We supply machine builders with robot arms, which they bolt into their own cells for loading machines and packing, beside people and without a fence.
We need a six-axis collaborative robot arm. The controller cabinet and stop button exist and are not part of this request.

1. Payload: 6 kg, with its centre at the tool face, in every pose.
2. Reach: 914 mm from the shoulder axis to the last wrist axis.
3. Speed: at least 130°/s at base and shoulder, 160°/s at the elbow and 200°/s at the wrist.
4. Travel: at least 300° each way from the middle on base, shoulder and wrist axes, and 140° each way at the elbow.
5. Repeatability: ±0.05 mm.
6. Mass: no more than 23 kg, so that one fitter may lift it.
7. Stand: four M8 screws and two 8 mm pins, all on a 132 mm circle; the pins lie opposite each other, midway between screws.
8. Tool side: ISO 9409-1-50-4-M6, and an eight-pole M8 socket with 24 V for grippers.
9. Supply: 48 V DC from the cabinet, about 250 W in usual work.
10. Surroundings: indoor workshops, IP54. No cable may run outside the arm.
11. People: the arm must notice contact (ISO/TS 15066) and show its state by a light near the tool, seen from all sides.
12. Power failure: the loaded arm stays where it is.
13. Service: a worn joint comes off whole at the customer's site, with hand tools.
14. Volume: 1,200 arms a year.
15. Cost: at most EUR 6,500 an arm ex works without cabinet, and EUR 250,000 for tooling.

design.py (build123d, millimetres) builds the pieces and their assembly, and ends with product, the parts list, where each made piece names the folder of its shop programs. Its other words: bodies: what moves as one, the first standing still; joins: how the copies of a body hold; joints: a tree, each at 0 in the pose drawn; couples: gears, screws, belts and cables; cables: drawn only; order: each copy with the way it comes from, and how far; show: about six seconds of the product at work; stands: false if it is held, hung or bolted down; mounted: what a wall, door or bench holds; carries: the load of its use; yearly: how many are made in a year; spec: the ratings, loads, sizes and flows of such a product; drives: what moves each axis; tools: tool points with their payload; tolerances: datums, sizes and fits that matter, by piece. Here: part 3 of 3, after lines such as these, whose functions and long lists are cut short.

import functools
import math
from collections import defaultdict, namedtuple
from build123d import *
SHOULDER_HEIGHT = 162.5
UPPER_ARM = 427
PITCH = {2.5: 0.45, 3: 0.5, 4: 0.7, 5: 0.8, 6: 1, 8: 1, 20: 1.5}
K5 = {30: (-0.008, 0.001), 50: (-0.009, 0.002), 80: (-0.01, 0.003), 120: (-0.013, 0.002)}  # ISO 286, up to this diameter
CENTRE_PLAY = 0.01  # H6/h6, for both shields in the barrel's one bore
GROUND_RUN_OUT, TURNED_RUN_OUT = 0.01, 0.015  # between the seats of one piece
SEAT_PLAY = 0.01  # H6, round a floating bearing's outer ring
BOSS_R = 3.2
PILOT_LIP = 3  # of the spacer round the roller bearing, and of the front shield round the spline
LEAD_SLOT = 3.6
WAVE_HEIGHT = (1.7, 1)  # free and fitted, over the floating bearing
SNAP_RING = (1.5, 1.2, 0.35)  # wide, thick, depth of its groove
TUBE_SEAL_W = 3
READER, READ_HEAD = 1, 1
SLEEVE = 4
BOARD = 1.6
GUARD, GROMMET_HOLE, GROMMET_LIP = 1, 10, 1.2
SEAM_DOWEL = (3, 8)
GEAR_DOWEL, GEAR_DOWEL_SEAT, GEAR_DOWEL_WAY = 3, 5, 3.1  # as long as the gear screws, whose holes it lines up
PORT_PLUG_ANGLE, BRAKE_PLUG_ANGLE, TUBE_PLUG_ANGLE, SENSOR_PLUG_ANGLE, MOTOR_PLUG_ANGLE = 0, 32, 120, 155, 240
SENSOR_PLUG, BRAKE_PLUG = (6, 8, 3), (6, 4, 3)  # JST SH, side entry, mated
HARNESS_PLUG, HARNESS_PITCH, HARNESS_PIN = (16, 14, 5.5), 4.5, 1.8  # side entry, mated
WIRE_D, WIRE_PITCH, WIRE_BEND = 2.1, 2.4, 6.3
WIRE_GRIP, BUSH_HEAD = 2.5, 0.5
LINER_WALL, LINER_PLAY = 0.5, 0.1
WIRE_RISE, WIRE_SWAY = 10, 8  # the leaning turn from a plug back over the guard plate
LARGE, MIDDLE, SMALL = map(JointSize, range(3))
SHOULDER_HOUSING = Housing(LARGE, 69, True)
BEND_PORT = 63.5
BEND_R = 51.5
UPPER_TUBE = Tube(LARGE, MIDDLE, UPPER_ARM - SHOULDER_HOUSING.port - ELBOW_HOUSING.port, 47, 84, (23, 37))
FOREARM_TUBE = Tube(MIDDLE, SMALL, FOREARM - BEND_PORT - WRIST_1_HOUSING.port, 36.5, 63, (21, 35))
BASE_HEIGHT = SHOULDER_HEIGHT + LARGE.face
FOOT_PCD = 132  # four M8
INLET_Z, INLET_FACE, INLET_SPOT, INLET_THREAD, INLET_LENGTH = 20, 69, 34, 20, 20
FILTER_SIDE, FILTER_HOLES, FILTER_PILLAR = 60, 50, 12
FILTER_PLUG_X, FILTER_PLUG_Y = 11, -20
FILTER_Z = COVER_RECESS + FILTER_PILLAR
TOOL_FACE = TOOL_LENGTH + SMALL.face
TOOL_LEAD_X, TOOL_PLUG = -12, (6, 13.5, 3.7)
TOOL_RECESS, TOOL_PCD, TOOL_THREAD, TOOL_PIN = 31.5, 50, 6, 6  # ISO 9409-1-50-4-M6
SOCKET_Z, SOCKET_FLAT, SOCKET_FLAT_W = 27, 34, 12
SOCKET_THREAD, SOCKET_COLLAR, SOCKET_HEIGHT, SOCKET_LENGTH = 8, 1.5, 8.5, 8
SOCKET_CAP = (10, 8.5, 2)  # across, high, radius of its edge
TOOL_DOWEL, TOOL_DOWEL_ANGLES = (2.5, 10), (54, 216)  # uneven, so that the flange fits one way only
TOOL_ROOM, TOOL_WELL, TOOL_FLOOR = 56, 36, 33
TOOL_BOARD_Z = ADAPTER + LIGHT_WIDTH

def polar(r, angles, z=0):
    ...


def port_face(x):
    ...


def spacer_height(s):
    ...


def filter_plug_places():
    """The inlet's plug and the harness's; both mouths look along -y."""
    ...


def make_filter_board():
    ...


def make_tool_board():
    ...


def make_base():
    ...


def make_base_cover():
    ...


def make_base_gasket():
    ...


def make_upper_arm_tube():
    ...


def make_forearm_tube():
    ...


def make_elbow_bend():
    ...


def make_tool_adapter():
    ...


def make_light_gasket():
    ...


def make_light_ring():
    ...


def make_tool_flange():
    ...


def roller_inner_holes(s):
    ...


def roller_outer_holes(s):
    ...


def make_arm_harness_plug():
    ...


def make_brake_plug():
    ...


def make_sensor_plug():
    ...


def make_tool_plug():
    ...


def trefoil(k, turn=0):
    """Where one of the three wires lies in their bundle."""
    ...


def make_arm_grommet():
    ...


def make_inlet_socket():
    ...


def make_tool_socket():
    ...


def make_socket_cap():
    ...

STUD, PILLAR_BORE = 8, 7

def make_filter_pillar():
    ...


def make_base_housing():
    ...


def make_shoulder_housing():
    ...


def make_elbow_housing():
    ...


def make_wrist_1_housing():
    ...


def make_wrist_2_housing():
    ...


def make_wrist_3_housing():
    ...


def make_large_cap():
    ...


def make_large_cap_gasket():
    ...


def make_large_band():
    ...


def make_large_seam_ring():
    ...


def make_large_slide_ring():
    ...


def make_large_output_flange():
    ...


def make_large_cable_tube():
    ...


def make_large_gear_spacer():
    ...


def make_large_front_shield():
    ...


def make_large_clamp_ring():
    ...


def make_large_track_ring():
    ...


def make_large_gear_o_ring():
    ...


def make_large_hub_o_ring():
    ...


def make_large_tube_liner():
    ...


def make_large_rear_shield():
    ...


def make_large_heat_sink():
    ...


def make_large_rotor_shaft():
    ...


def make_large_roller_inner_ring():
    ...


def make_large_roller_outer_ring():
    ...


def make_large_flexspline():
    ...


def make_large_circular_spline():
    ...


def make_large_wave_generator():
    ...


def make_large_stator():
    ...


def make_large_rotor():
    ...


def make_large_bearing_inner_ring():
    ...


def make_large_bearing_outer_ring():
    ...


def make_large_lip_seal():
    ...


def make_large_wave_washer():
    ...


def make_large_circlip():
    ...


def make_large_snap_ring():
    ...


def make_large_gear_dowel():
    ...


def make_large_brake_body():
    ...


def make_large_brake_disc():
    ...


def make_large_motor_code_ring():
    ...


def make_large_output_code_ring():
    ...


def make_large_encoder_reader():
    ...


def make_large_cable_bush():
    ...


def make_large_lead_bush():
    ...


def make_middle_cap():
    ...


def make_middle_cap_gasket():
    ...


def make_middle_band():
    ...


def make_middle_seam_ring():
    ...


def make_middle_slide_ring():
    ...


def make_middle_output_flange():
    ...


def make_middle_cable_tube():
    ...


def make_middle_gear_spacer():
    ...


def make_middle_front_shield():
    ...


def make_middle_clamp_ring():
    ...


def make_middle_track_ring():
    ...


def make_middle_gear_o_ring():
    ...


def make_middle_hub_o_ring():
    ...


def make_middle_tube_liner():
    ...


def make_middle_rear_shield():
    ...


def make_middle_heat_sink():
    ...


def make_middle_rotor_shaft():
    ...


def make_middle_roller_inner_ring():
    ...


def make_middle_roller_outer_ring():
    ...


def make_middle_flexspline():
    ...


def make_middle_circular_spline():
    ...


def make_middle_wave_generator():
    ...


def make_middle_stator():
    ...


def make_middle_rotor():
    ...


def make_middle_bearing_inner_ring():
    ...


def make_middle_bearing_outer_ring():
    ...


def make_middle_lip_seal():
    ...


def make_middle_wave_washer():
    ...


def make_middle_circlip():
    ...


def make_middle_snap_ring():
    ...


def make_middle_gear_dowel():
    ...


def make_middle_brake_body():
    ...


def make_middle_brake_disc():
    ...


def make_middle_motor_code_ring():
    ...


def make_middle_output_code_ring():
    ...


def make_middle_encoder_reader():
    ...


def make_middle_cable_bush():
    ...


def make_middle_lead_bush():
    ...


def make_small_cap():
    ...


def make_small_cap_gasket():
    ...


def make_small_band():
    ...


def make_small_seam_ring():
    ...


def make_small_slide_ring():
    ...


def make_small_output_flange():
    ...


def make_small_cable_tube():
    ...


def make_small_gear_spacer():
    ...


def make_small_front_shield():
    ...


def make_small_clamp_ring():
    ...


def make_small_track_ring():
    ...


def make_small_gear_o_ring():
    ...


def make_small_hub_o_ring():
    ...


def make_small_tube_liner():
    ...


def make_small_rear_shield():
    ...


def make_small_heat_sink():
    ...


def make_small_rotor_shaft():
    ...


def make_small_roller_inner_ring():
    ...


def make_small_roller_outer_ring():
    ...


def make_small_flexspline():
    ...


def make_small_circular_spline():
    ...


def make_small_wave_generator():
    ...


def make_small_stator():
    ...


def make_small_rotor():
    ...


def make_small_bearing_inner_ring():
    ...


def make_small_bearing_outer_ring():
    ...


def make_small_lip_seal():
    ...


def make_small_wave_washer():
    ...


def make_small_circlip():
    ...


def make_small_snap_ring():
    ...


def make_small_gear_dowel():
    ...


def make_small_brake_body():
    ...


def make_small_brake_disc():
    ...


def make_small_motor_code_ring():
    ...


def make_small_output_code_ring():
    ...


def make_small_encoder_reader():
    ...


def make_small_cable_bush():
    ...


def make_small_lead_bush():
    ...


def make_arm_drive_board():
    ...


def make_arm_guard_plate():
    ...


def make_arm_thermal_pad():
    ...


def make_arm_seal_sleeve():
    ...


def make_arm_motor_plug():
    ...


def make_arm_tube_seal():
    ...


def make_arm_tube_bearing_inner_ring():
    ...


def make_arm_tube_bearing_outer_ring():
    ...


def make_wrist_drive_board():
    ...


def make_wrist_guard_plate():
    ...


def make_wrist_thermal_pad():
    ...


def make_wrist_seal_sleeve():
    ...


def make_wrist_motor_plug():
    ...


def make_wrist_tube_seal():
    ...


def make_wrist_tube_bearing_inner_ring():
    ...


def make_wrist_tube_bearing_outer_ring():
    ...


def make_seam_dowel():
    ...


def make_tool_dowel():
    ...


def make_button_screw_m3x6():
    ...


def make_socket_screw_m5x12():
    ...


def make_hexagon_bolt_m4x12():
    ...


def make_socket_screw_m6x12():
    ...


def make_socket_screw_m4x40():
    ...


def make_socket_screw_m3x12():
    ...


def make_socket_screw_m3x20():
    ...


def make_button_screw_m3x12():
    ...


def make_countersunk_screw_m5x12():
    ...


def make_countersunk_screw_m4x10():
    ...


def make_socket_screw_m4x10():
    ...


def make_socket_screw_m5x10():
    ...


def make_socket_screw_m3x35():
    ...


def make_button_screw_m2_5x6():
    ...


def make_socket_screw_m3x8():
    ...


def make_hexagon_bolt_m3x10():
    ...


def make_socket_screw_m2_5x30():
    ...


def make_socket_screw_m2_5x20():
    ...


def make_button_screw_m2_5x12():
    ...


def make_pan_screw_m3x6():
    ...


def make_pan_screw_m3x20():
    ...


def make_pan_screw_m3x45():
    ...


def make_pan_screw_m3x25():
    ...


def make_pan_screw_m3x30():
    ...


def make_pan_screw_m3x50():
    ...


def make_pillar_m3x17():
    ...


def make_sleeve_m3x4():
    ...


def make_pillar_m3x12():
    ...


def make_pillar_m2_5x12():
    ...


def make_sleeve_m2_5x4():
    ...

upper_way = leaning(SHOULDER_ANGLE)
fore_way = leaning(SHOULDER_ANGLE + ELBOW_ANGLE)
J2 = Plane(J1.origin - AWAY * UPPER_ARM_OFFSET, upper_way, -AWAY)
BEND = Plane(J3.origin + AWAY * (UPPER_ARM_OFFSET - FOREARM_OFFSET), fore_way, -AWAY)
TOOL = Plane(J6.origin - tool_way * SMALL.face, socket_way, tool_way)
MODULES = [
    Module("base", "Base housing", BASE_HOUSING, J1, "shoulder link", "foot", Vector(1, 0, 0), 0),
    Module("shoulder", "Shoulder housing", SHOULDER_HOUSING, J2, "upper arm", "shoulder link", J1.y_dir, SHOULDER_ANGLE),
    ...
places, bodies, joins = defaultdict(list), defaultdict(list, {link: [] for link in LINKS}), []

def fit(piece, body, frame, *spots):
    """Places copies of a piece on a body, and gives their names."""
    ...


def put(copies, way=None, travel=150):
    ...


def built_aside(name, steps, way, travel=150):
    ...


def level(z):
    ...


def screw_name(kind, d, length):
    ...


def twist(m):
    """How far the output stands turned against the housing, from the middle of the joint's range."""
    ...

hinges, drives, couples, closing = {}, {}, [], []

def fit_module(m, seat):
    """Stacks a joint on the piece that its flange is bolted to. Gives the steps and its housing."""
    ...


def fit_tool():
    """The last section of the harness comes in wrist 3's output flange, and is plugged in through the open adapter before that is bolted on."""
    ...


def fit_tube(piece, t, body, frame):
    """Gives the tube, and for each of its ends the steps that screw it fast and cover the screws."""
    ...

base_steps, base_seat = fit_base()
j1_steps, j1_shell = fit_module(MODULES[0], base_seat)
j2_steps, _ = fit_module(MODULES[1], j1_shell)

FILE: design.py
upper_tube, shoulder_end, elbow_end = fit_tube("Upper arm tube", UPPER_TUBE, "upper arm", J2.location * port_face(SHOULDER_HOUSING.port))
bend_seat = fit("Elbow bend", "forearm", BEND.location)
j3_steps, _ = fit_module(MODULES[2], bend_seat)
fore_tube, bend_end, wrist_end = fit_tube("Forearm tube", FOREARM_TUBE, "forearm", BEND.location * port_face(BEND_PORT))
wrist_steps, wrist_seat = fit_tool()
for module in MODULES[:2:-1]:  # the wrist is stacked backward from the tool
    more, wrist_seat = fit_module(module, wrist_seat)
    wrist_steps += more

# Screws into metal get medium thread locker; the gear's are class 12.9. The cap screws have a dry locking patch; they and the clamp rings' get 0.25 N m.
# The gear screws draw the pilots home, crosswise and in three rounds, while the shaft is turned slowly.
# A joint comes off whole: unplug it under its neighbour's cap, roll the seam ring aside, spring the slide ring off,
#   and back the seam bolts out in three rounds with an open spanner, drawing the joint after them.
# Each band waits on its tube until the screws are in, and is then stretched over them; here it slides on
order = [
    *base_steps, *j1_steps, *j2_steps,
    put(upper_tube, upper_way, 40), *shoulder_end,
    *built_aside("elbow", [put(bend_seat), *j3_steps], upper_way, 40), *elbow_end,
    put(fore_tube, fore_way, 40), *bend_end,
    *built_aside("wrist", wrist_steps, fore_way, 40), *wrist_end,
    *closing,
]


# ---- Wiring. A route is a list of (body, point); its corners are rounded.
LANES = ((-1, "red plastic"), (0, "black plastic"), (1, "white plastic"))  # motor rail, 0 V, twisted quad


def wire(d, finish, route, bend):
    through = [[*route[0], (route[1][1] - route[0][1]).normalized()]]
    for (_, before), (body, here), (_, after) in zip(route, route[1:], route[2:]):
        come, go = (here - before).normalized(), (after - here).normalized()
        half = math.radians(come.get_angle(go)) / 2
        if half < 0.2:
            through.append([body, here, (come + go).normalized()])
            continue
        reach, middle = bend * math.tan(half), here + (go - come).normalized() * bend * (1 / math.cos(half) - 1)
        arc = [[body, here - come * reach, come], [body, middle, (come + go).normalized()], [body, here + go * reach, go]]
        through += arc[(arc[0][1] - through[-1][1]).length < 1.5:]
    last = [*route[-1], (route[-1][1] - route[-2][1]).normalized()]
    if (last[1] - through[-1][1]).length < 1.5:
        through.pop()
    return {"d": d, "finish": finish, "through": through + [last]}


def along(body, plane, angle, *points):
    return [(body, plane.from_local_coords(Vector(p).rotate(Axis.Z, angle))) for p in points]


def plug_mouth(s):
    """Radius and level at which the wires leave a drive board's harness plug."""
    return s.plug_r + HARNESS_PLUG[0] / 2, s.board_top + HARNESS_PLUG[2] / 2


def through_tube(m, k):
    """From a drive board back over its guard plate, and down the liner. Grommet and bush grip the wires, which run straight at mid-range."""
    s, (x0, y0, _), y = m.housing.size, trefoil(k), k * HARNESS_PITCH
    mouth, z = plug_mouth(s)
    turn, apex = mouth + WIRE_BEND, s.grommet_top + WIRE_BEND + WIRE_D * abs(k)
    top, low = s.guard_z - GROMMET_LIP, s.bush_z + WIRE_GRIP
    points = (mouth, y, z), (turn, y, z), *((x, y - WIRE_SWAY, z + WIRE_RISE) for x in (turn, mouth - 4)), (x0, y0, apex)
    turning = [trefoil(k, twist(m) * n / 4) + Vector(0, 0, top + (low - top) * n / 4) for n in range(5)]
    turning.append(turning[-1] - Vector(0, 0, WIRE_GRIP))
    return along(m.case, m.plane, TUBE_PLUG_ANGLE, *points, *turning[:3]) + along(m.output, m.plane, TUBE_PLUG_ANGLE, *turning[3:])


def fanned(m, k, x, z):
    """Beyond a joint's bush, where the bundle has spread into a row."""
    return along(m.output, m.plane, TUBE_PLUG_ANGLE + twist(m), (x, 2 * k * WIRE_PITCH, z))


def onto_board(m, k):
    s, y = m.housing.size, k * HARNESS_PITCH
    mouth, z = plug_mouth(s)
    return along(m.case, m.plane, PORT_PLUG_ANGLE, (s.wire_way, y, z), (mouth, y, z))


def through_port(m, k):
    """In from a link tube, up between barrel and wall, and onto the drive board."""
    return along(m.case, m.plane, PORT_PLUG_ANGLE, (m.housing.size.wire_way, k * WIRE_PITCH, 0)) + onto_board(m, k)


def joint_to_joint(m, host, k):
    """Through a joint, and up inside the housing that it is bolted to. As it climbs, the bundle rolls into the order of the plug."""
    route, way = through_tube(m, k), host.housing.size.wire_way
    _, y, z = host.plane.to_local_coords(route[-1][1])
    roll = Vector(z, y).get_signed_angle(trefoil(-k, 180), Vector(0, 0, 1))
    climb = [Vector(z, y).rotate(Axis.Z, roll * n / 3) + Vector(way, 0, 1.5 * WIRE_BEND + 8 * n) for n in range(4)]
    return route + along(host.case, host.plane, PORT_PLUG_ANGLE, (way + z, y, z), *climb) + onto_board(host, k)


def to_filter(plug, k, y, z):
    """Across the base and down to a plug of the filter board, in a loop that lets the floor be taken out while it is plugged."""
    x, mouth, low = plug.position.X + k * HARNESS_PITCH, FILTER_PLUG_Y - HARNESS_PLUG[0] / 2, FILTER_Z + BOARD + HARNESS_PLUG[2] / 2
    turn = mouth - WIRE_BEND - 3
    return along("foot", Plane.XY, 0, (x, y, z), (x, turn, z), (x, turn, low), (x, mouth, low))

def to_tool(m, k):
    """Through the last joint and once round the tool board's plug, in a loop that lets the tool unit be drawn off."""
    route, x, wide = through_tube(m, k), k * HARNESS_PITCH, HARNESS_PLUG[0] / 2 + WIRE_BEND + 2 + k * WIRE_PITCH
    x0, y0, _ = TOOL.to_local_coords(route[-1][1])
    high, low = SMALL.pilot + BUSH_HEAD + WIRE_BEND, TOOL_BOARD_Z - BOARD - HARNESS_PLUG[2] / 2
    loop = [(*corner, high) for corner in ((x0, y0), (wide, y0), (wide, wide), (-wide, wide), (-wide, -wide))]
    return route + along("tool", TOOL, 0, *loop, (x, -wide, low), (x, -HARNESS_PLUG[0] / 2, low))


def harness(k, finish):
    """One lane of the sections from the inlet to the tool board, which the motor rail doesn't reach."""
    j1, j2, j3, j4, j5, j6 = MODULES
    lane, (feed, onward), loop, side = k * WIRE_PITCH, filter_plug_places(), BASE_HEIGHT - 40, FILTER_SIDE / 2 + 7
    inlet = along("foot", Plane.XY, 0, (2 * lane, INLET_FACE - INLET_LENGTH, INLET_Z), (2 * lane, side, INLET_Z))
    base = [point for x, z in ((0, loop + 15), (-side, loop + 15), (-side, loop)) for point in fanned(j1, k, x, z - SHOULDER_HEIGHT)]
    upper = along("upper arm", J2, 0, (UPPER_ARM / 4, 2 * lane, 0), (UPPER_ARM / 2, 0, 2 * lane), (3 * UPPER_ARM / 4, -2 * lane, 0))
    fore = fanned(j3, k, 0, MIDDLE.bush_z - 12) + along("forearm", BEND, 0, (0, 2 * lane, BEND_R / 3), (BEND_R / 3, 2 * lane, 0))
    routes = [
        inlet + to_filter(feed, k, side, loop - 8),
        through_tube(j1, k) + base + to_filter(onward, k, 2 * lane, loop),
        joint_to_joint(j2, j1, k),
        through_port(j2, k)[::-1] + upper + through_port(j3, k),
        through_tube(j3, k) + fore + through_port(j4, k),
        joint_to_joint(j4, j5, k),
        joint_to_joint(j5, j6, k),
    ]
    if k >= 0:
        routes.append(to_tool(j6, k))
    return [wire(WIRE_D, finish, route, WIRE_BEND) for route in routes]


def round_the_edge(m, angle, r, z, y=0):
    """From a unit under the drive board, past the heat sink's leg, to a plug at the board's edge."""
    s, aside = m.housing.size, y - 3.5
    loop, top = s.board_r + 3, s.board_top + SENSOR_PLUG[2] / 2
    points = (math.sqrt(r**2 - aside**2), aside, z), (loop, aside, z), (loop, y, top), (s.side_plug_r + SENSOR_PLUG[0] / 2, y, top)
    return along(m.case, m.plane, angle, *points)


def leads(m):
    """Three motor phases between the thermistor's two leads, two brake leads and the encoders' flat cable."""
    s, out, thin = m.housing.size, [], 0.8
    for k, colour in enumerate(("grey", "yellow", "green", "blue", "grey"), -2):
        y = k * s.plug_pitch
        points = (s.lead_r, y, s.stack_z + s.stack + s.winding), (s.lead_r, y, s.deck - 2), (s.motor_plug_r, y, s.board_z - s.plug_h)
        out.append(wire(s.lead_d if abs(k) < 2 else thin, f"{colour} plastic", along(m.case, m.plane, MOTOR_PLUG_ANGLE, *points), WIRE_BEND))
    for y, colour in ((-0.5, "red"), (0.5, "black")):
        out.append(wire(thin, f"{colour} plastic", round_the_edge(m, BRAKE_PLUG_ANGLE, s.brake_r, s.deck + 4.5, y), 3))
    return [*out, wire(0.6, "white plastic", round_the_edge(m, SENSOR_PLUG_ANGLE, s.reader_r, s.reader_z + READER / 2), 3)]


tool_plug_z = TOOL_BOARD_Z + TOOL_PLUG[2] / 2
tool_lead = along(
    "tool", TOOL, 0, (TOOL_LEAD_X + TOOL_PLUG[0] / 2, 0, tool_plug_z), (TOOL_LEAD_X / 3, 0, tool_plug_z),
    (TOOL_WELL / 4, 0, SOCKET_Z), (SOCKET_FLAT - SOCKET_LENGTH, 0, SOCKET_Z),
)


# ---- Parts list
WHITE, BLUE, SILVER = "#e6eaf2", "#1f2f86", "aluminium"


def made(name, material, finish, **more):
    return {name: {"folder": name.lower().replace(" ", "_"), "material": material, "finish": finish, **more}}


def bought(name, what, material, finish, grams, **more):
    return {name: {"bought": what, "material": material, "finish": finish, "grams": grams, **more}}


def thread(male, d, start, end):
    return {"male": male, "d": d, "pitch": PITCH[d], "from": start, "to": end}


def tapped(holes):
    return [thread(False, hole.d, hole.place.position, (hole.place * level(-hole.depth)).position) for hole in holes]


UNIT_GRAMS = dict(  # large, middle, small
    inner=(300, 180, 75), outer=(260, 150, 70), cup=(72, 43, 18), spline=(227, 142, 54), cam=(126, 84, 27),
    stator=(332, 192, 83), rotor=(120, 72, 33), brake=(210, 140, 70), disc=(14, 12, 5), ring=(12, 9, 5), reader=(6, 6, 3),
    seal=(3, 3, 1.5), washer=(0.6, 0.45, 0.25), clip=(1.8, 1.2, 0.7), bush=(0.4, 0.4, 0.2), snap=(1, 0.8, 0.6), liner=(4.1, 3.6, 2.1),
)
UNIT_TORQUES = dict(motor=(1.4, 0.75, 0.25), brake=(1.5, 0.8, 0.3), gear=(140, 64, 14), gear_peak=(217, 107, 30))
GREASE_GRAMS = (30, 16, 5.5)  # in each gear room, changed every 10,000 hours
ROLLER_KN = (21, 11, 4.4)


def joint_pieces(column, s):
    grams = {key: row[column] for key, row in UNIT_GRAMS.items()}
    torque = {key: row[column] for key, row in UNIT_TORQUES.items()}
    rollers = f"crossed roller bearing, bolted and sealed, {s.gear_bore} x {s.gear_d} x {s.roller_h}, rollers {s.roller}, {ROLLER_KN[column]} kN static"
    gear = f"strain wave reducer, high-torque hollow cup set {s.frame}, {s.ratio} to 1, {torque['gear']} N m average, {torque['gear_peak']} N m peak"
    gear += f", with {GREASE_GRAMS[column]} g of its maker's NLGI 2 lithium grease"
    motor = f"frameless torque motor {s.gear_d} x {s.stack}, bore {s.rotor_bore}, {torque['motor']} N m, 48 V, with thermistor"
    brake = f"spring-applied hollow brake {torque['brake']} N m, 48 V 5 W, square bore {s.square}, {2 * s.brake_r} x {s.brake_h}"
    washer = "wave spring washer for bearing {}, {} waves, {} thick, {} N from {} free to {}".format(s.bearing_code, *s.wave_washer, *WAVE_HEIGHT)
    n = s.name
    return {
        **made(f"{n} cap", "PC-ABS", f"{WHITE} plastic"),
        **made(f"{n} cap gasket", "silicone", "light grey rubber"),
        **made(f"{n} band", "silicone", f"{BLUE} plastic"),
        **made(f"{n} seam ring", "silicone", f"{BLUE} plastic"),
        **made(f"{n} slide ring", "PTFE", "beige plastic"),
        **made(f"{n} output flange", "steel C45", "nickel"),
        **made(f"{n} cable tube", "alloy steel 42CrMo4", "bright steel"),
        **made(f"{n} gear spacer", "steel C45", "blackened steel"),
        **made(f"{n} front shield", "steel C45", "blackened steel"),
        **made(f"{n} clamp ring", "spring steel", "blackened spring steel"),
        **made(f"{n} track ring", "bearing steel 100Cr6", "bright steel"),
        **made(f"{n} rear shield", "aluminium 6061-T6", SILVER),
        **made(f"{n} heat sink", "aluminium 6061-T6", SILVER),
        **made(f"{n} rotor shaft", "alloy steel 42CrMo4", "bright steel"),
        **bought(f"{n} roller inner ring", rollers, "bearing steel", "bright steel", grams["inner"], threads=tapped(roller_inner_holes(s))),
        **bought(f"{n} roller outer ring", rollers, "bearing steel", "bright steel", grams["outer"], threads=tapped(roller_outer_holes(s))),
        **bought(f"{n} flexspline", gear, "alloy steel", "bright steel", grams["cup"]),
        **bought(f"{n} circular spline", gear, "cast iron", "grey steel", grams["spline"]),
        **bought(f"{n} wave generator", gear, "bearing steel", "bright steel", grams["cam"]),
        **bought(f"{n} stator", motor, "laminated silicon steel, copper", "copper", grams["stator"]),
        **bought(f"{n} rotor", motor, "steel ring with neodymium magnets", "nickel", grams["rotor"]),
        f"{n} bearing inner ring": {"bought": f"BEARING {s.bearing_code}"},  # 2Z/C3, greased for life; the tight seats take up a normal clearance
        f"{n} bearing outer ring": {"bought": f"BEARING {s.bearing_code}"},
        **bought(f"{n} lip seal", f"shaft seal {s.track_d} x {s.seal_d} x {s.seal_w}, NBR", "rubber NBR", "black rubber", grams["seal"]),
        f"{n} gear O-ring": {"bought": f"ORING {s.cup_way}x{s.cord}", "material": "rubber NBR"},
        f"{n} hub O-ring": {"bought": f"ORING {s.hub_step:g}x{s.cord}", "material": "rubber NBR"},
        **bought(f"{n} tube liner", f"PTFE sleeving {s.tube_bore} x {LINER_WALL}, cut to {s.liner:g}", "PTFE", "white plastic", grams["liner"]),
        **bought(f"{n} wave washer", washer, "spring steel", "bright steel", grams["washer"], flexible=True),
        **bought(f"{n} circlip", f"shaft circlip DIN 471 {s.shaft_end} x {s.circlip[1]}", "spring steel", "blackened spring steel", grams["clip"], flexible=True),
        **bought(f"{n} snap ring", f"flat wire snap ring without lugs, on a shaft {s.journal}, {SNAP_RING[1]} thick", "spring steel", "blackened spring steel", grams["snap"], flexible=True),
        f"{n} gear dowel": {"bought": f"ISO2338 {GEAR_DOWEL}x{s.gear_screws[2]}"},
        **bought(f"{n} brake body", brake, "mild steel S235", "zinc steel", grams["brake"]),
        **bought(f"{n} brake disc", brake, "steel hub, disc with linings", "black linings", grams["disc"]),
        **bought(f"{n} motor code ring", f"magnetic code ring {2 * s.code_r}, square bore {s.square}, absolute 17 bit", "steel", "blackened steel", grams["ring"]),
        **bought(f"{n} output code ring", f"magnetic code ring {2 * s.code_r}, bore {s.tube_end}, absolute 19 bit", "steel", "blackened steel", grams["ring"]),
        **bought(f"{n} encoder reader", f"dual absolute encoder reader for {2 * s.code_r} mm magnetic rings, with non-volatile turn counter, 3.3 V 0.4 W", "FR4", "green plastic", grams["reader"]),
        **bought(f"{n} cable bush", f"slit rubber strain relief bush for a {s.bush_d} mm bore, 3 wires of {WIRE_D}", "rubber NBR", "black rubber", grams["bush"]),
        **bought(f"{n} lead bush", f"oval rubber push-in grommet for a {LEAD_SLOT} x {LEAD_SLOT + 4 * s.plug_pitch:g} slot", "rubber NBR", "black rubber", 0.1),
    }


def shared_pieces(s, amps, grams):
    """What the large and middle joints share, or the wrist's like pieces. grams: of the motor plug, the tube seal and a ring of the tube bearing."""
    n, (plug, seal, ring) = s.electrics, grams
    bearing = "shielded ball bearing {}, {} x {} x {}".format(s.tube_bearing_code, *s.tube_bearing)
    return {
        **made(f"{n} drive board", "FR4", "green"),
        **made(f"{n} guard plate", "aluminium 5052-H32", SILVER),
        **made(f"{n} thermal pad", "silicone", "grey rubber"),
        **made(f"{n} seal sleeve", "steel C45", "blackened steel"),
        **bought(f"{n} motor plug", f"keyed board header with plug, 5 ways at {s.plug_pitch} mm, {amps} A", "PA6", "white plastic", plug),
        **bought(f"{n} tube seal", f"shaft seal {s.tube_d} x {s.tube_seal_d} x {TUBE_SEAL_W}, NBR", "rubber NBR", "black rubber", seal),
        **bought(f"{n} tube bearing inner ring", bearing, "bearing steel", "bright steel", ring),
        **bought(f"{n} tube bearing outer ring", bearing, "bearing steel", "bright steel", ring),
    }


def fastener_pieces():
    standards = {"Socket screw": "ISO4762", "Button screw": "ISO7380", "Countersunk screw": "ISO10642", "Hexagon bolt": "ISO4017"}
    out = {name: {"bought": f"{standards[kind]} {size}"} for name in places for kind, _, size in [name.rpartition(" ")] if kind in standards}
    for name in (name for name in places if name.startswith("Pan screw")):
        length = int(name.rpartition("x")[2])
        threads = [thread(True, 3, (0, 0, 0), (0, 0, -length))]
        out |= bought(name, f"self-sealing pan head screw M3 x {length}, A2", "stainless steel", "stainless steel", round(0.4 + length / 22, 1), threads=threads)
    for s in (LARGE, MIDDLE, SMALL):
        d = s.small_thread
        threads = [thread(True, d, (0, 0, 0), (0, 0, -STUD)), thread(False, d, (0, 0, s.pillar), (0, 0, s.pillar - PILLAR_BORE))]
        out |= bought(screw_name("Pillar", d, s.pillar), f"male-female hexagon standoff M{d} x {s.pillar} + {STUD}, brass", "brass", "brass", round(d * s.pillar / 14, 1), threads=threads)
        out |= bought(screw_name("Sleeve", d, SLEEVE), f"plain aluminium spacer M{d} x {SLEEVE}", "aluminium", SILVER, 0.2)
    return out


pieces = {
    **made("Base", "aluminium 6061-T6", SILVER),
    **made("Base cover", "aluminium 5052-H32", SILVER),
    **made("Base gasket", "silicone", "light grey rubber"),
    **{name: entry for m in MODULES for name, entry in made(m.piece, "aluminium A356", f"{WHITE} paint").items()},
    **made("Elbow bend", "aluminium A356", f"{WHITE} paint"),
    **made("Upper arm tube", "aluminium 6061-T6", SILVER),
    **made("Forearm tube", "aluminium 6061-T6", SILVER),
    **made("Tool adapter", "aluminium 6061-T6", SILVER),
    **made("Light ring", "PC", "#f4fbff plastic"),
    **made("Light gasket", "silicone", "#f4fbff plastic"),
    **made("Tool flange", "aluminium 6061-T6", SILVER),
    **made("Filter board", "FR4", "green"),
    **made("Tool board", "FR4", "green"),
    **joint_pieces(0, LARGE),
    **joint_pieces(1, MIDDLE),
    **joint_pieces(2, SMALL),
    **shared_pieces(LARGE, 14, (3.5, 0.9, 1.6)),
    **shared_pieces(SMALL, 7, (1.8, 0.5, 1)),
    **bought("Arm harness plug", "keyed side-entry board header with plug, 2 ways of 20 A and 4 of 2 A", "PA6", "black plastic", 3),
    **bought("Arm grommet", f"slit rubber strain relief grommet for a {GROMMET_HOLE} mm hole, 1 mm panel, 3 wires of {WIRE_D}", "rubber", "black rubber", 0.5, flexible=True),
    **bought("Sensor plug", "keyed side-entry board header with plug, 6 ways at 1 mm, 1 A", "PA6", "white plastic", 0.3),
    **bought("Brake plug", "keyed side-entry board header with plug, 2 ways at 1 mm, 1 A", "PA6", "white plastic", 0.15),
    **bought("Tool plug", "keyed side-entry board header with plug, 8 ways at 1.5 mm, 1 A", "PA6", "white plastic", 0.5),
    **bought("Inlet socket", "sealed circular panel connector M20, 6 pins, 48 V 20 A", "brass", "nickel", 35, threads=[thread(True, INLET_THREAD, (0, 0, 0), (0, 0, -INLET_LENGTH))]),
    **bought("Tool socket", "sealed circular panel connector M8, 8 pins, 24 V 1.5 A", "brass", "nickel", 6, threads=[
        thread(True, SOCKET_THREAD, (0, 0, 0), (0, 0, -SOCKET_LENGTH)), thread(True, SOCKET_THREAD, (0, 0, SOCKET_COLLAR), (0, 0, SOCKET_HEIGHT)),
    ]),
    **bought("Socket cap", "sealing screw cap for an M8 circular connector", "brass", "nickel", 2, threads=[
        thread(False, SOCKET_THREAD, (0, 0, 0), (0, 0, SOCKET_CAP[1] - 1)),
    ]),
    **bought("Filter pillar", f"hexagon standoff M3 x {FILTER_PILLAR}, brass", "brass", "brass", 2, threads=[thread(False, 3, (0, 0, 0), (0, 0, FILTER_PILLAR))]),
    "Seam dowel": {"bought": "ISO2338 {}x{}".format(*SEAM_DOWEL)},
    "Tool dowel": {"bought": "ISO2338 {}x{}".format(*TOOL_DOWEL)},
    **fastener_pieces(),
}


def held(d, z, size):
    return {"at": [-d / 2, 0, z], "size": size}


def ground_seat(d, z):
    return held(d, z, next(band for most, band in K5.items() if d <= most))


def coaxial(zone, face, pilot, *seats):
    """The piece lies on this face and is centred by this pilot, to which its other seats run true."""
    return {"datums": [face, pilot["at"]], "features": [pilot, *({**seat, "position": zone} for seat in seats)]}


def seat_tolerances(m):
    """The fits that centre a joint's wave generator and cup in its circular spline."""
    s = m.housing.size
    rim, lip, front, rear = 2 * s.can_r - CENTRE_PLAY, -PILOT_LIP / 2, s.front_z + s.bearing_w / 2 - s.gear_top, s.rear_z + s.bearing_w / 2 - s.lug_top
    face, ear = [-s.gear_r, 0, 0], polar(s.lug_r + BOSS_R - 1, s.lug_angles)[0].position
    return {
        m.piece: {"features": [held(2 * s.can_r, s.stack_z, "H6")]},
        f"{s.name} gear spacer": coaxial(GROUND_RUN_OUT, face, ground_seat(s.cup_way, spacer_height(s) / 2), ground_seat(s.gear_d, lip)),
        f"{s.name} front shield": coaxial(GROUND_RUN_OUT, face, ground_seat(s.gear_d, lip), ground_seat(s.bearing_d, front), held(rim, 0, "h6")),
        f"{s.name} rear shield": coaxial(TURNED_RUN_OUT, ear, held(rim, s.stack_z + s.stack / 2 - s.lug_top, "h6"), held(s.bearing_d + SEAT_PLAY, rear, "H6")),
    }


def copies(name, piece):
    return [place * piece for place in places[name]]


def reach(base, shoulder, elbow, turn=0, tilt=0):
    """A move to these angles from upright, with the tool pointing down."""
    angles = (base, shoulder, elbow, shoulder + elbow - 90, tilt, turn)
    return {m.name: round(angle - m.angle, 1) for m, angle in zip(MODULES, angles)}


PAYLOAD = 6
tool_point = TOOL.from_local_coords((0, 0, TOOL_FACE))

if __name__ == "__main__":
    assembly = Compound(children=[
        *copies("Base", make_base()),  # Base
        *copies("Base cover", make_base_cover()),  # Base cover
        *copies("Base gasket", make_base_gasket()),  # Base gasket
        *copies("Base housing", make_base_housing()),  # Base housing
        *copies("Shoulder housing", make_shoulder_housing()),  # Shoulder housing
        *copies("Elbow housing", make_elbow_housing()),  # Elbow housing
        *copies("Wrist 1 housing", make_wrist_1_housing()),  # Wrist 1 housing
        *copies("Wrist 2 housing", make_wrist_2_housing()),  # Wrist 2 housing
        *copies("Wrist 3 housing", make_wrist_3_housing()),  # Wrist 3 housing
        *copies("Elbow bend", make_elbow_bend()),  # Elbow bend
        *copies("Upper arm tube", make_upper_arm_tube()),  # Upper arm tube
        *copies("Forearm tube", make_forearm_tube()),  # Forearm tube
        *copies("Tool adapter", make_tool_adapter()),  # Tool adapter
        *copies("Light ring", make_light_ring()),  # Light ring
        *copies("Light gasket", make_light_gasket()),  # Light gasket
        *copies("Tool flange", make_tool_flange()),  # Tool flange
        *copies("Filter board", make_filter_board()),  # Filter board
        *copies("Tool board", make_tool_board()),  # Tool board
        *copies("Large cap", make_large_cap()),  # Large cap
        *copies("Large cap gasket", make_large_cap_gasket()),  # Large cap gasket
        *copies("Large band", make_large_band()),  # Large band
        *copies("Large seam ring", make_large_seam_ring()),  # Large seam ring
        *copies("Large slide ring", make_large_slide_ring()),  # Large slide ring
        *copies("Large output flange", make_large_output_flange()),  # Large output flange
        *copies("Large cable tube", make_large_cable_tube()),  # Large cable tube
        *copies("Large gear spacer", make_large_gear_spacer()),  # Large gear spacer
        *copies("Large front shield", make_large_front_shield()),  # Large front shield
        *copies("Large clamp ring", make_large_clamp_ring()),  # Large clamp ring
        *copies("Large track ring", make_large_track_ring()),  # Large track ring
        *copies("Large gear O-ring", make_large_gear_o_ring()),  # Large gear O-ring
        *copies("Large hub O-ring", make_large_hub_o_ring()),  # Large hub O-ring
        *copies("Large tube liner", make_large_tube_liner()),  # Large tube liner
        *copies("Large rear shield", make_large_rear_shield()),  # Large rear shield
        *copies("Large heat sink", make_large_heat_sink()),  # Large heat sink
        *copies("Large rotor shaft", make_large_rotor_shaft()),  # Large rotor shaft
        *copies("Large roller inner ring", make_large_roller_inner_ring()),  # Large roller inner ring
        *copies("Large roller outer ring", make_large_roller_outer_ring()),  # Large roller outer ring
        *copies("Large flexspline", make_large_flexspline()),  # Large flexspline
        *copies("Large circular spline", make_large_circular_spline()),  # Large circular spline
        *copies("Large wave generator", make_large_wave_generator()),  # Large wave generator
        *copies("Large stator", make_large_stator()),  # Large stator
        *copies("Large rotor", make_large_rotor()),  # Large rotor
        *copies("Large bearing inner ring", make_large_bearing_inner_ring()),  # Large bearing inner ring
        *copies("Large bearing outer ring", make_large_bearing_outer_ring()),  # Large bearing outer ring
        *copies("Large lip seal", make_large_lip_seal()),  # Large lip seal
        *copies("Large wave washer", make_large_wave_washer()),  # Large wave washer
        *copies("Large circlip", make_large_circlip()),  # Large circlip
        *copies("Large snap ring", make_large_snap_ring()),  # Large snap ring
        *copies("Large gear dowel", make_large_gear_dowel()),  # Large gear dowel
        *copies("Large brake body", make_large_brake_body()),  # Large brake body
        *copies("Large brake disc", make_large_brake_disc()),  # Large brake disc
        *copies("Large motor code ring", make_large_motor_code_ring()),  # Large motor code ring
        *copies("Large output code ring", make_large_output_code_ring()),  # Large output code ring
        *copies("Large encoder reader", make_large_encoder_reader()),  # Large encoder reader
        *copies("Large cable bush", make_large_cable_bush()),  # Large cable bush
        *copies("Large lead bush", make_large_lead_bush()),  # Large lead bush
        *copies("Middle cap", make_middle_cap()),  # Middle cap
        *copies("Middle cap gasket", make_middle_cap_gasket()),  # Middle cap gasket
        *copies("Middle band", make_middle_band()),  # Middle band
        *copies("Middle seam ring", make_middle_seam_ring()),  # Middle seam ring
        *copies("Middle slide ring", make_middle_slide_ring()),  # Middle slide ring
        *copies("Middle output flange", make_middle_output_flange()),  # Middle output flange
        *copies("Middle cable tube", make_middle_cable_tube()),  # Middle cable tube
        *copies("Middle gear spacer", make_middle_gear_spacer()),  # Middle gear spacer
        *copies("Middle front shield", make_middle_front_shield()),  # Middle front shield
        *copies("Middle clamp ring", make_middle_clamp_ring()),  # Middle clamp ring
        *copies("Middle track ring", make_middle_track_ring()),  # Middle track ring
        *copies("Middle gear O-ring", make_middle_gear_o_ring()),  # Middle gear O-ring
        *copies("Middle hub O-ring", make_middle_hub_o_ring()),  # Middle hub O-ring
        *copies("Middle tube liner", make_middle_tube_liner()),  # Middle tube liner
        *copies("Middle rear shield", make_middle_rear_shield()),  # Middle rear shield
        *copies("Middle heat sink", make_middle_heat_sink()),  # Middle heat sink
        *copies("Middle rotor shaft", make_middle_rotor_shaft()),  # Middle rotor shaft
        *copies("Middle roller inner ring", make_middle_roller_inner_ring()),  # Middle roller inner ring
        *copies("Middle roller outer ring", make_middle_roller_outer_ring()),  # Middle roller outer ring
        *copies("Middle flexspline", make_middle_flexspline()),  # Middle flexspline
        *copies("Middle circular spline", make_middle_circular_spline()),  # Middle circular spline
        *copies("Middle wave generator", make_middle_wave_generator()),  # Middle wave generator
        *copies("Middle stator", make_middle_stator()),  # Middle stator
        *copies("Middle rotor", make_middle_rotor()),  # Middle rotor
        *copies("Middle bearing inner ring", make_middle_bearing_inner_ring()),  # Middle bearing inner ring
        *copies("Middle bearing outer ring", make_middle_bearing_outer_ring()),  # Middle bearing outer ring
        *copies("Middle lip seal", make_middle_lip_seal()),  # Middle lip seal
        *copies("Middle wave washer", make_middle_wave_washer()),  # Middle wave washer
        *copies("Middle circlip", make_middle_circlip()),  # Middle circlip
        *copies("Middle snap ring", make_middle_snap_ring()),  # Middle snap ring
        *copies("Middle gear dowel", make_middle_gear_dowel()),  # Middle gear dowel
        *copies("Middle brake body", make_middle_brake_body()),  # Middle brake body
        *copies("Middle brake disc", make_middle_brake_disc()),  # Middle brake disc
        *copies("Middle motor code ring", make_middle_motor_code_ring()),  # Middle motor code ring
        *copies("Middle output code ring", make_middle_output_code_ring()),  # Middle output code ring
        *copies("Middle encoder reader", make_middle_encoder_reader()),  # Middle encoder reader
        *copies("Middle cable bush", make_middle_cable_bush()),  # Middle cable bush
        *copies("Middle lead bush", make_middle_lead_bush()),  # Middle lead bush
        *copies("Small cap", make_small_cap()),  # Small cap
        *copies("Small cap gasket", make_small_cap_gasket()),  # Small cap gasket
        *copies("Small band", make_small_band()),  # Small band
        *copies("Small seam ring", make_small_seam_ring()),  # Small seam ring
        *copies("Small slide ring", make_small_slide_ring()),  # Small slide ring
        *copies("Small output flange", make_small_output_flange()),  # Small output flange
        *copies("Small cable tube", make_small_cable_tube()),  # Small cable tube
        *copies("Small gear spacer", make_small_gear_spacer()),  # Small gear spacer
        *copies("Small front shield", make_small_front_shield()),  # Small front shield
        *copies("Small clamp ring", make_small_clamp_ring()),  # Small clamp ring
        *copies("Small track ring", make_small_track_ring()),  # Small track ring
        *copies("Small gear O-ring", make_small_gear_o_ring()),  # Small gear O-ring
        *copies("Small hub O-ring", make_small_hub_o_ring()),  # Small hub O-ring
        *copies("Small tube liner", make_small_tube_liner()),  # Small tube liner
        *copies("Small rear shield", make_small_rear_shield()),  # Small rear shield
        *copies("Small heat sink", make_small_heat_sink()),  # Small heat sink
        *copies("Small rotor shaft", make_small_rotor_shaft()),  # Small rotor shaft
        *copies("Small roller inner ring", make_small_roller_inner_ring()),  # Small roller inner ring
        *copies("Small roller outer ring", make_small_roller_outer_ring()),  # Small roller outer ring
        *copies("Small flexspline", make_small_flexspline()),  # Small flexspline
        *copies("Small circular spline", make_small_circular_spline()),  # Small circular spline
        *copies("Small wave generator", make_small_wave_generator()),  # Small wave generator
        *copies("Small stator", make_small_stator()),  # Small stator
        *copies("Small rotor", make_small_rotor()),  # Small rotor
        *copies("Small bearing inner ring", make_small_bearing_inner_ring()),  # Small bearing inner ring
        *copies("Small bearing outer ring", make_small_bearing_outer_ring()),  # Small bearing outer ring
        *copies("Small lip seal", make_small_lip_seal()),  # Small lip seal
        *copies("Small wave washer", make_small_wave_washer()),  # Small wave washer
        *copies("Small circlip", make_small_circlip()),  # Small circlip
        *copies("Small snap ring", make_small_snap_ring()),  # Small snap ring
        *copies("Small gear dowel", make_small_gear_dowel()),  # Small gear dowel
        *copies("Small brake body", make_small_brake_body()),  # Small brake body
        *copies("Small brake disc", make_small_brake_disc()),  # Small brake disc
        *copies("Small motor code ring", make_small_motor_code_ring()),  # Small motor code ring
        *copies("Small output code ring", make_small_output_code_ring()),  # Small output code ring
        *copies("Small encoder reader", make_small_encoder_reader()),  # Small encoder reader
        *copies("Small cable bush", make_small_cable_bush()),  # Small cable bush
        *copies("Small lead bush", make_small_lead_bush()),  # Small lead bush
        *copies("Arm drive board", make_arm_drive_board()),  # Arm drive board
        *copies("Arm guard plate", make_arm_guard_plate()),  # Arm guard plate
        *copies("Arm thermal pad", make_arm_thermal_pad()),  # Arm thermal pad
        *copies("Arm seal sleeve", make_arm_seal_sleeve()),  # Arm seal sleeve
        *copies("Arm motor plug", make_arm_motor_plug()),  # Arm motor plug
        *copies("Arm tube seal", make_arm_tube_seal()),  # Arm tube seal
        *copies("Arm tube bearing inner ring", make_arm_tube_bearing_inner_ring()),  # Arm tube bearing inner ring
        *copies("Arm tube bearing outer ring", make_arm_tube_bearing_outer_ring()),  # Arm tube bearing outer ring
        *copies("Wrist drive board", make_wrist_drive_board()),  # Wrist drive board
        *copies("Wrist guard plate", make_wrist_guard_plate()),  # Wrist guard plate
        *copies("Wrist thermal pad", make_wrist_thermal_pad()),  # Wrist thermal pad
        *copies("Wrist seal sleeve", make_wrist_seal_sleeve()),  # Wrist seal sleeve
        *copies("Wrist motor plug", make_wrist_motor_plug()),  # Wrist motor plug
        *copies("Wrist tube seal", make_wrist_tube_seal()),  # Wrist tube seal
        *copies("Wrist tube bearing inner ring", make_wrist_tube_bearing_inner_ring()),  # Wrist tube bearing inner ring
        *copies("Wrist tube bearing outer ring", make_wrist_tube_bearing_outer_ring()),  # Wrist tube bearing outer ring
        *copies("Arm harness plug", make_arm_harness_plug()),  # Arm harness plug
        *copies("Arm grommet", make_arm_grommet()),  # Arm grommet
        *copies("Sensor plug", make_sensor_plug()),  # Sensor plug
        *copies("Brake plug", make_brake_plug()),  # Brake plug
        *copies("Tool plug", make_tool_plug()),  # Tool plug
        *copies("Inlet socket", make_inlet_socket()),  # Inlet socket
        *copies("Tool socket", make_tool_socket()),  # Tool socket
        *copies("Socket cap", make_socket_cap()),  # Socket cap
        *copies("Filter pillar", make_filter_pillar()),  # Filter pillar
        *copies("Seam dowel", make_seam_dowel()),  # Seam dowel
        *copies("Tool dowel", make_tool_dowel()),  # Tool dowel
        *copies("Button screw M3x6", make_button_screw_m3x6()),  # Button screw M3x6
        *copies("Socket screw M5x12", make_socket_screw_m5x12()),  # Socket screw M5x12
        *copies("Hexagon bolt M4x12", make_hexagon_bolt_m4x12()),  # Hexagon bolt M4x12
        *copies("Socket screw M6x12", make_socket_screw_m6x12()),  # Socket screw M6x12
        *copies("Socket screw M4x40", make_socket_screw_m4x40()),  # Socket screw M4x40
        *copies("Socket screw M3x12", make_socket_screw_m3x12()),  # Socket screw M3x12
        *copies("Socket screw M3x20", make_socket_screw_m3x20()),  # Socket screw M3x20
        *copies("Button screw M3x12", make_button_screw_m3x12()),  # Button screw M3x12
        *copies("Countersunk screw M5x12", make_countersunk_screw_m5x12()),  # Countersunk screw M5x12
        *copies("Countersunk screw M4x10", make_countersunk_screw_m4x10()),  # Countersunk screw M4x10
        *copies("Socket screw M4x10", make_socket_screw_m4x10()),  # Socket screw M4x10
        *copies("Socket screw M5x10", make_socket_screw_m5x10()),  # Socket screw M5x10
        *copies("Socket screw M3x35", make_socket_screw_m3x35()),  # Socket screw M3x35
        *copies("Button screw M2.5x6", make_button_screw_m2_5x6()),  # Button screw M2.5x6
        *copies("Socket screw M3x8", make_socket_screw_m3x8()),  # Socket screw M3x8
        *copies("Hexagon bolt M3x10", make_hexagon_bolt_m3x10()),  # Hexagon bolt M3x10
        *copies("Socket screw M2.5x30", make_socket_screw_m2_5x30()),  # Socket screw M2.5x30
        *copies("Socket screw M2.5x20", make_socket_screw_m2_5x20()),  # Socket screw M2.5x20
        *copies("Button screw M2.5x12", make_button_screw_m2_5x12()),  # Button screw M2.5x12
        *copies("Pan screw M3x6", make_pan_screw_m3x6()),  # Pan screw M3x6
        *copies("Pan screw M3x20", make_pan_screw_m3x20()),  # Pan screw M3x20
        *copies("Pan screw M3x45", make_pan_screw_m3x45()),  # Pan screw M3x45
        *copies("Pan screw M3x25", make_pan_screw_m3x25()),  # Pan screw M3x25
        *copies("Pan screw M3x30", make_pan_screw_m3x30()),  # Pan screw M3x30
        *copies("Pan screw M3x50", make_pan_screw_m3x50()),  # Pan screw M3x50
        *copies("Pillar M3x17", make_pillar_m3x17()),  # Pillar M3x17
        *copies("Sleeve M3x4", make_sleeve_m3x4()),  # Sleeve M3x4

        *copies("Pillar M3x12", make_pillar_m3x12()),  # Pillar M3x12
        *copies("Pillar M2.5x12", make_pillar_m2_5x12()),  # Pillar M2.5x12
        *copies("Sleeve M2.5x4", make_sleeve_m2_5x4()),  # Sleeve M2.5x4
    ])

product = {
    "name": "Six-axis collaborative robot arm, 6 kg, 914 mm",
    "yearly": 1200,
    "pieces": pieces,
    "bodies": bodies,
    "joins": joins,
    # The ranges are the controller's. It also keeps the wrist off the base joint, which it would meet with the elbow folded past 165 degrees.
    "joints": [hinge for number in sorted(hinges) for hinge in hinges[number]],
    "couples": couples,  # the teeth and the wave generator's oval are left out
    "drives": [drives[number] for number in sorted(drives)],
    "tools": [{"on": "Tool flange-1", "at": tool_point, "payload_kg": PAYLOAD}],
    # Three 48 V rails come from the cabinet by the inlet socket, each through its own fuse on the filter board, and run from board to board:
    #   +48V, 5 A usual and 15 A peak, feeds only the bridges (red, 1.5 mm2 all along, fuse 15 A); 0 V is black, 1.5 mm2.
    #   SAFE, 0.8 A, feeds the brake coils and each board's 12 V 0.1 A for its gate drivers (fuse 2 A).
    #   LOGIC, 0.8 A, feeds each board's 3.3 V 0.3 A and the tool board's 24 V 1 A for the tool socket and the lamps (fuse 2 A).
    # SAFE, LOGIC and the bus pair, which ends in a resistor on the tool board, are the white twisted quad; drawn as one wire
    # Motors: the three-phase bridge of the joint's own board (11 A lasting and 17 A peak in the arm, 5 A peak in the wrist),
    #   by the yellow, green and blue leads; the winding's thermistor by the grey ones.
    # Brakes: from SAFE through a low-side switch, by the thin red and black leads; once open they are pulsed down to 1.3 W.
    # Both encoders: the board's serial input, by the flat cable. Tool lines: the tool board, by the eight-core lead to the socket.
    # The rails are isolated from the mains in the cabinet; the arm cable's earthed screen meets the base by the inlet socket's shell.
    # The wires are robot wire for torsion: rope-laid strands of 0.05 in 0.25 of ETFE. A full turn in a wrist shears a strand by 0.16%.
    # They are laid in the slit bush before it is pressed into its flange, and the joint is stacked over their free ends. The slit grommet is
    #   closed round them with the joint at mid-range and its holes in line with the bush's; then their contacts are latched into the plug.
    # A full turn takes up 0.4 of a wire's length; its 1.5 of slack in each liner is left out
    # Stop button: on the pendant. The cabinet's two contactors cut +48V and SAFE, so the gates go dead and the brakes close whatever
    #   the firmware does; no motor can feed SAFE. LOGIC stays on, and with it the encoders and the gripper.
    #   The cabinet's braking resistor stays on the arm's side of the contactors and holds +48V under 54 V.
    # Rescue: with +48V cut, a hold-to-run key gives SAFE back, and the pendant opens one brake at a time against its shorted motor.
    "cables": [
        *(cable for lane in LANES for cable in harness(*lane)),
        *(cable for m in MODULES for cable in leads(m)),
        wire(2.6, "grey plastic", tool_lead, 8.2),
    ],
    "order": order,
    "tolerances": {name: entry for m in MODULES for name, entry in seat_tolerances(m).items()},
    "show": [
        {"move": reach(0, 30, 75), "seconds": 1},
        {"move": reach(0, 48, 82), "seconds": 0.7},
        {"move": reach(45, 10, 70, 120, 40), "seconds": 1.1},
        {"move": reach(100, 35, 60, 300), "seconds": 1.2},
        {"move": reach(100, 55, 65, 350), "seconds": 0.8},
        {"move": {m.name: -24 * (m.output == "tool") for m in MODULES}, "seconds": 2.4},
    ],
    "carries": [{"on": ["Tool flange-1"], "newtons": round(9.81 * PAYLOAD)}],
    "stands": False,
    "mounted": ["Base-1"],
    "spec": {"grams": 20000, "volts": 48, "watts": 250, "ip": 54, "mates": [["Base-1", f"PCD {FOOT_PCD}"], ["Tool flange-1", f"PCD {TOOL_PCD}"]]},
}
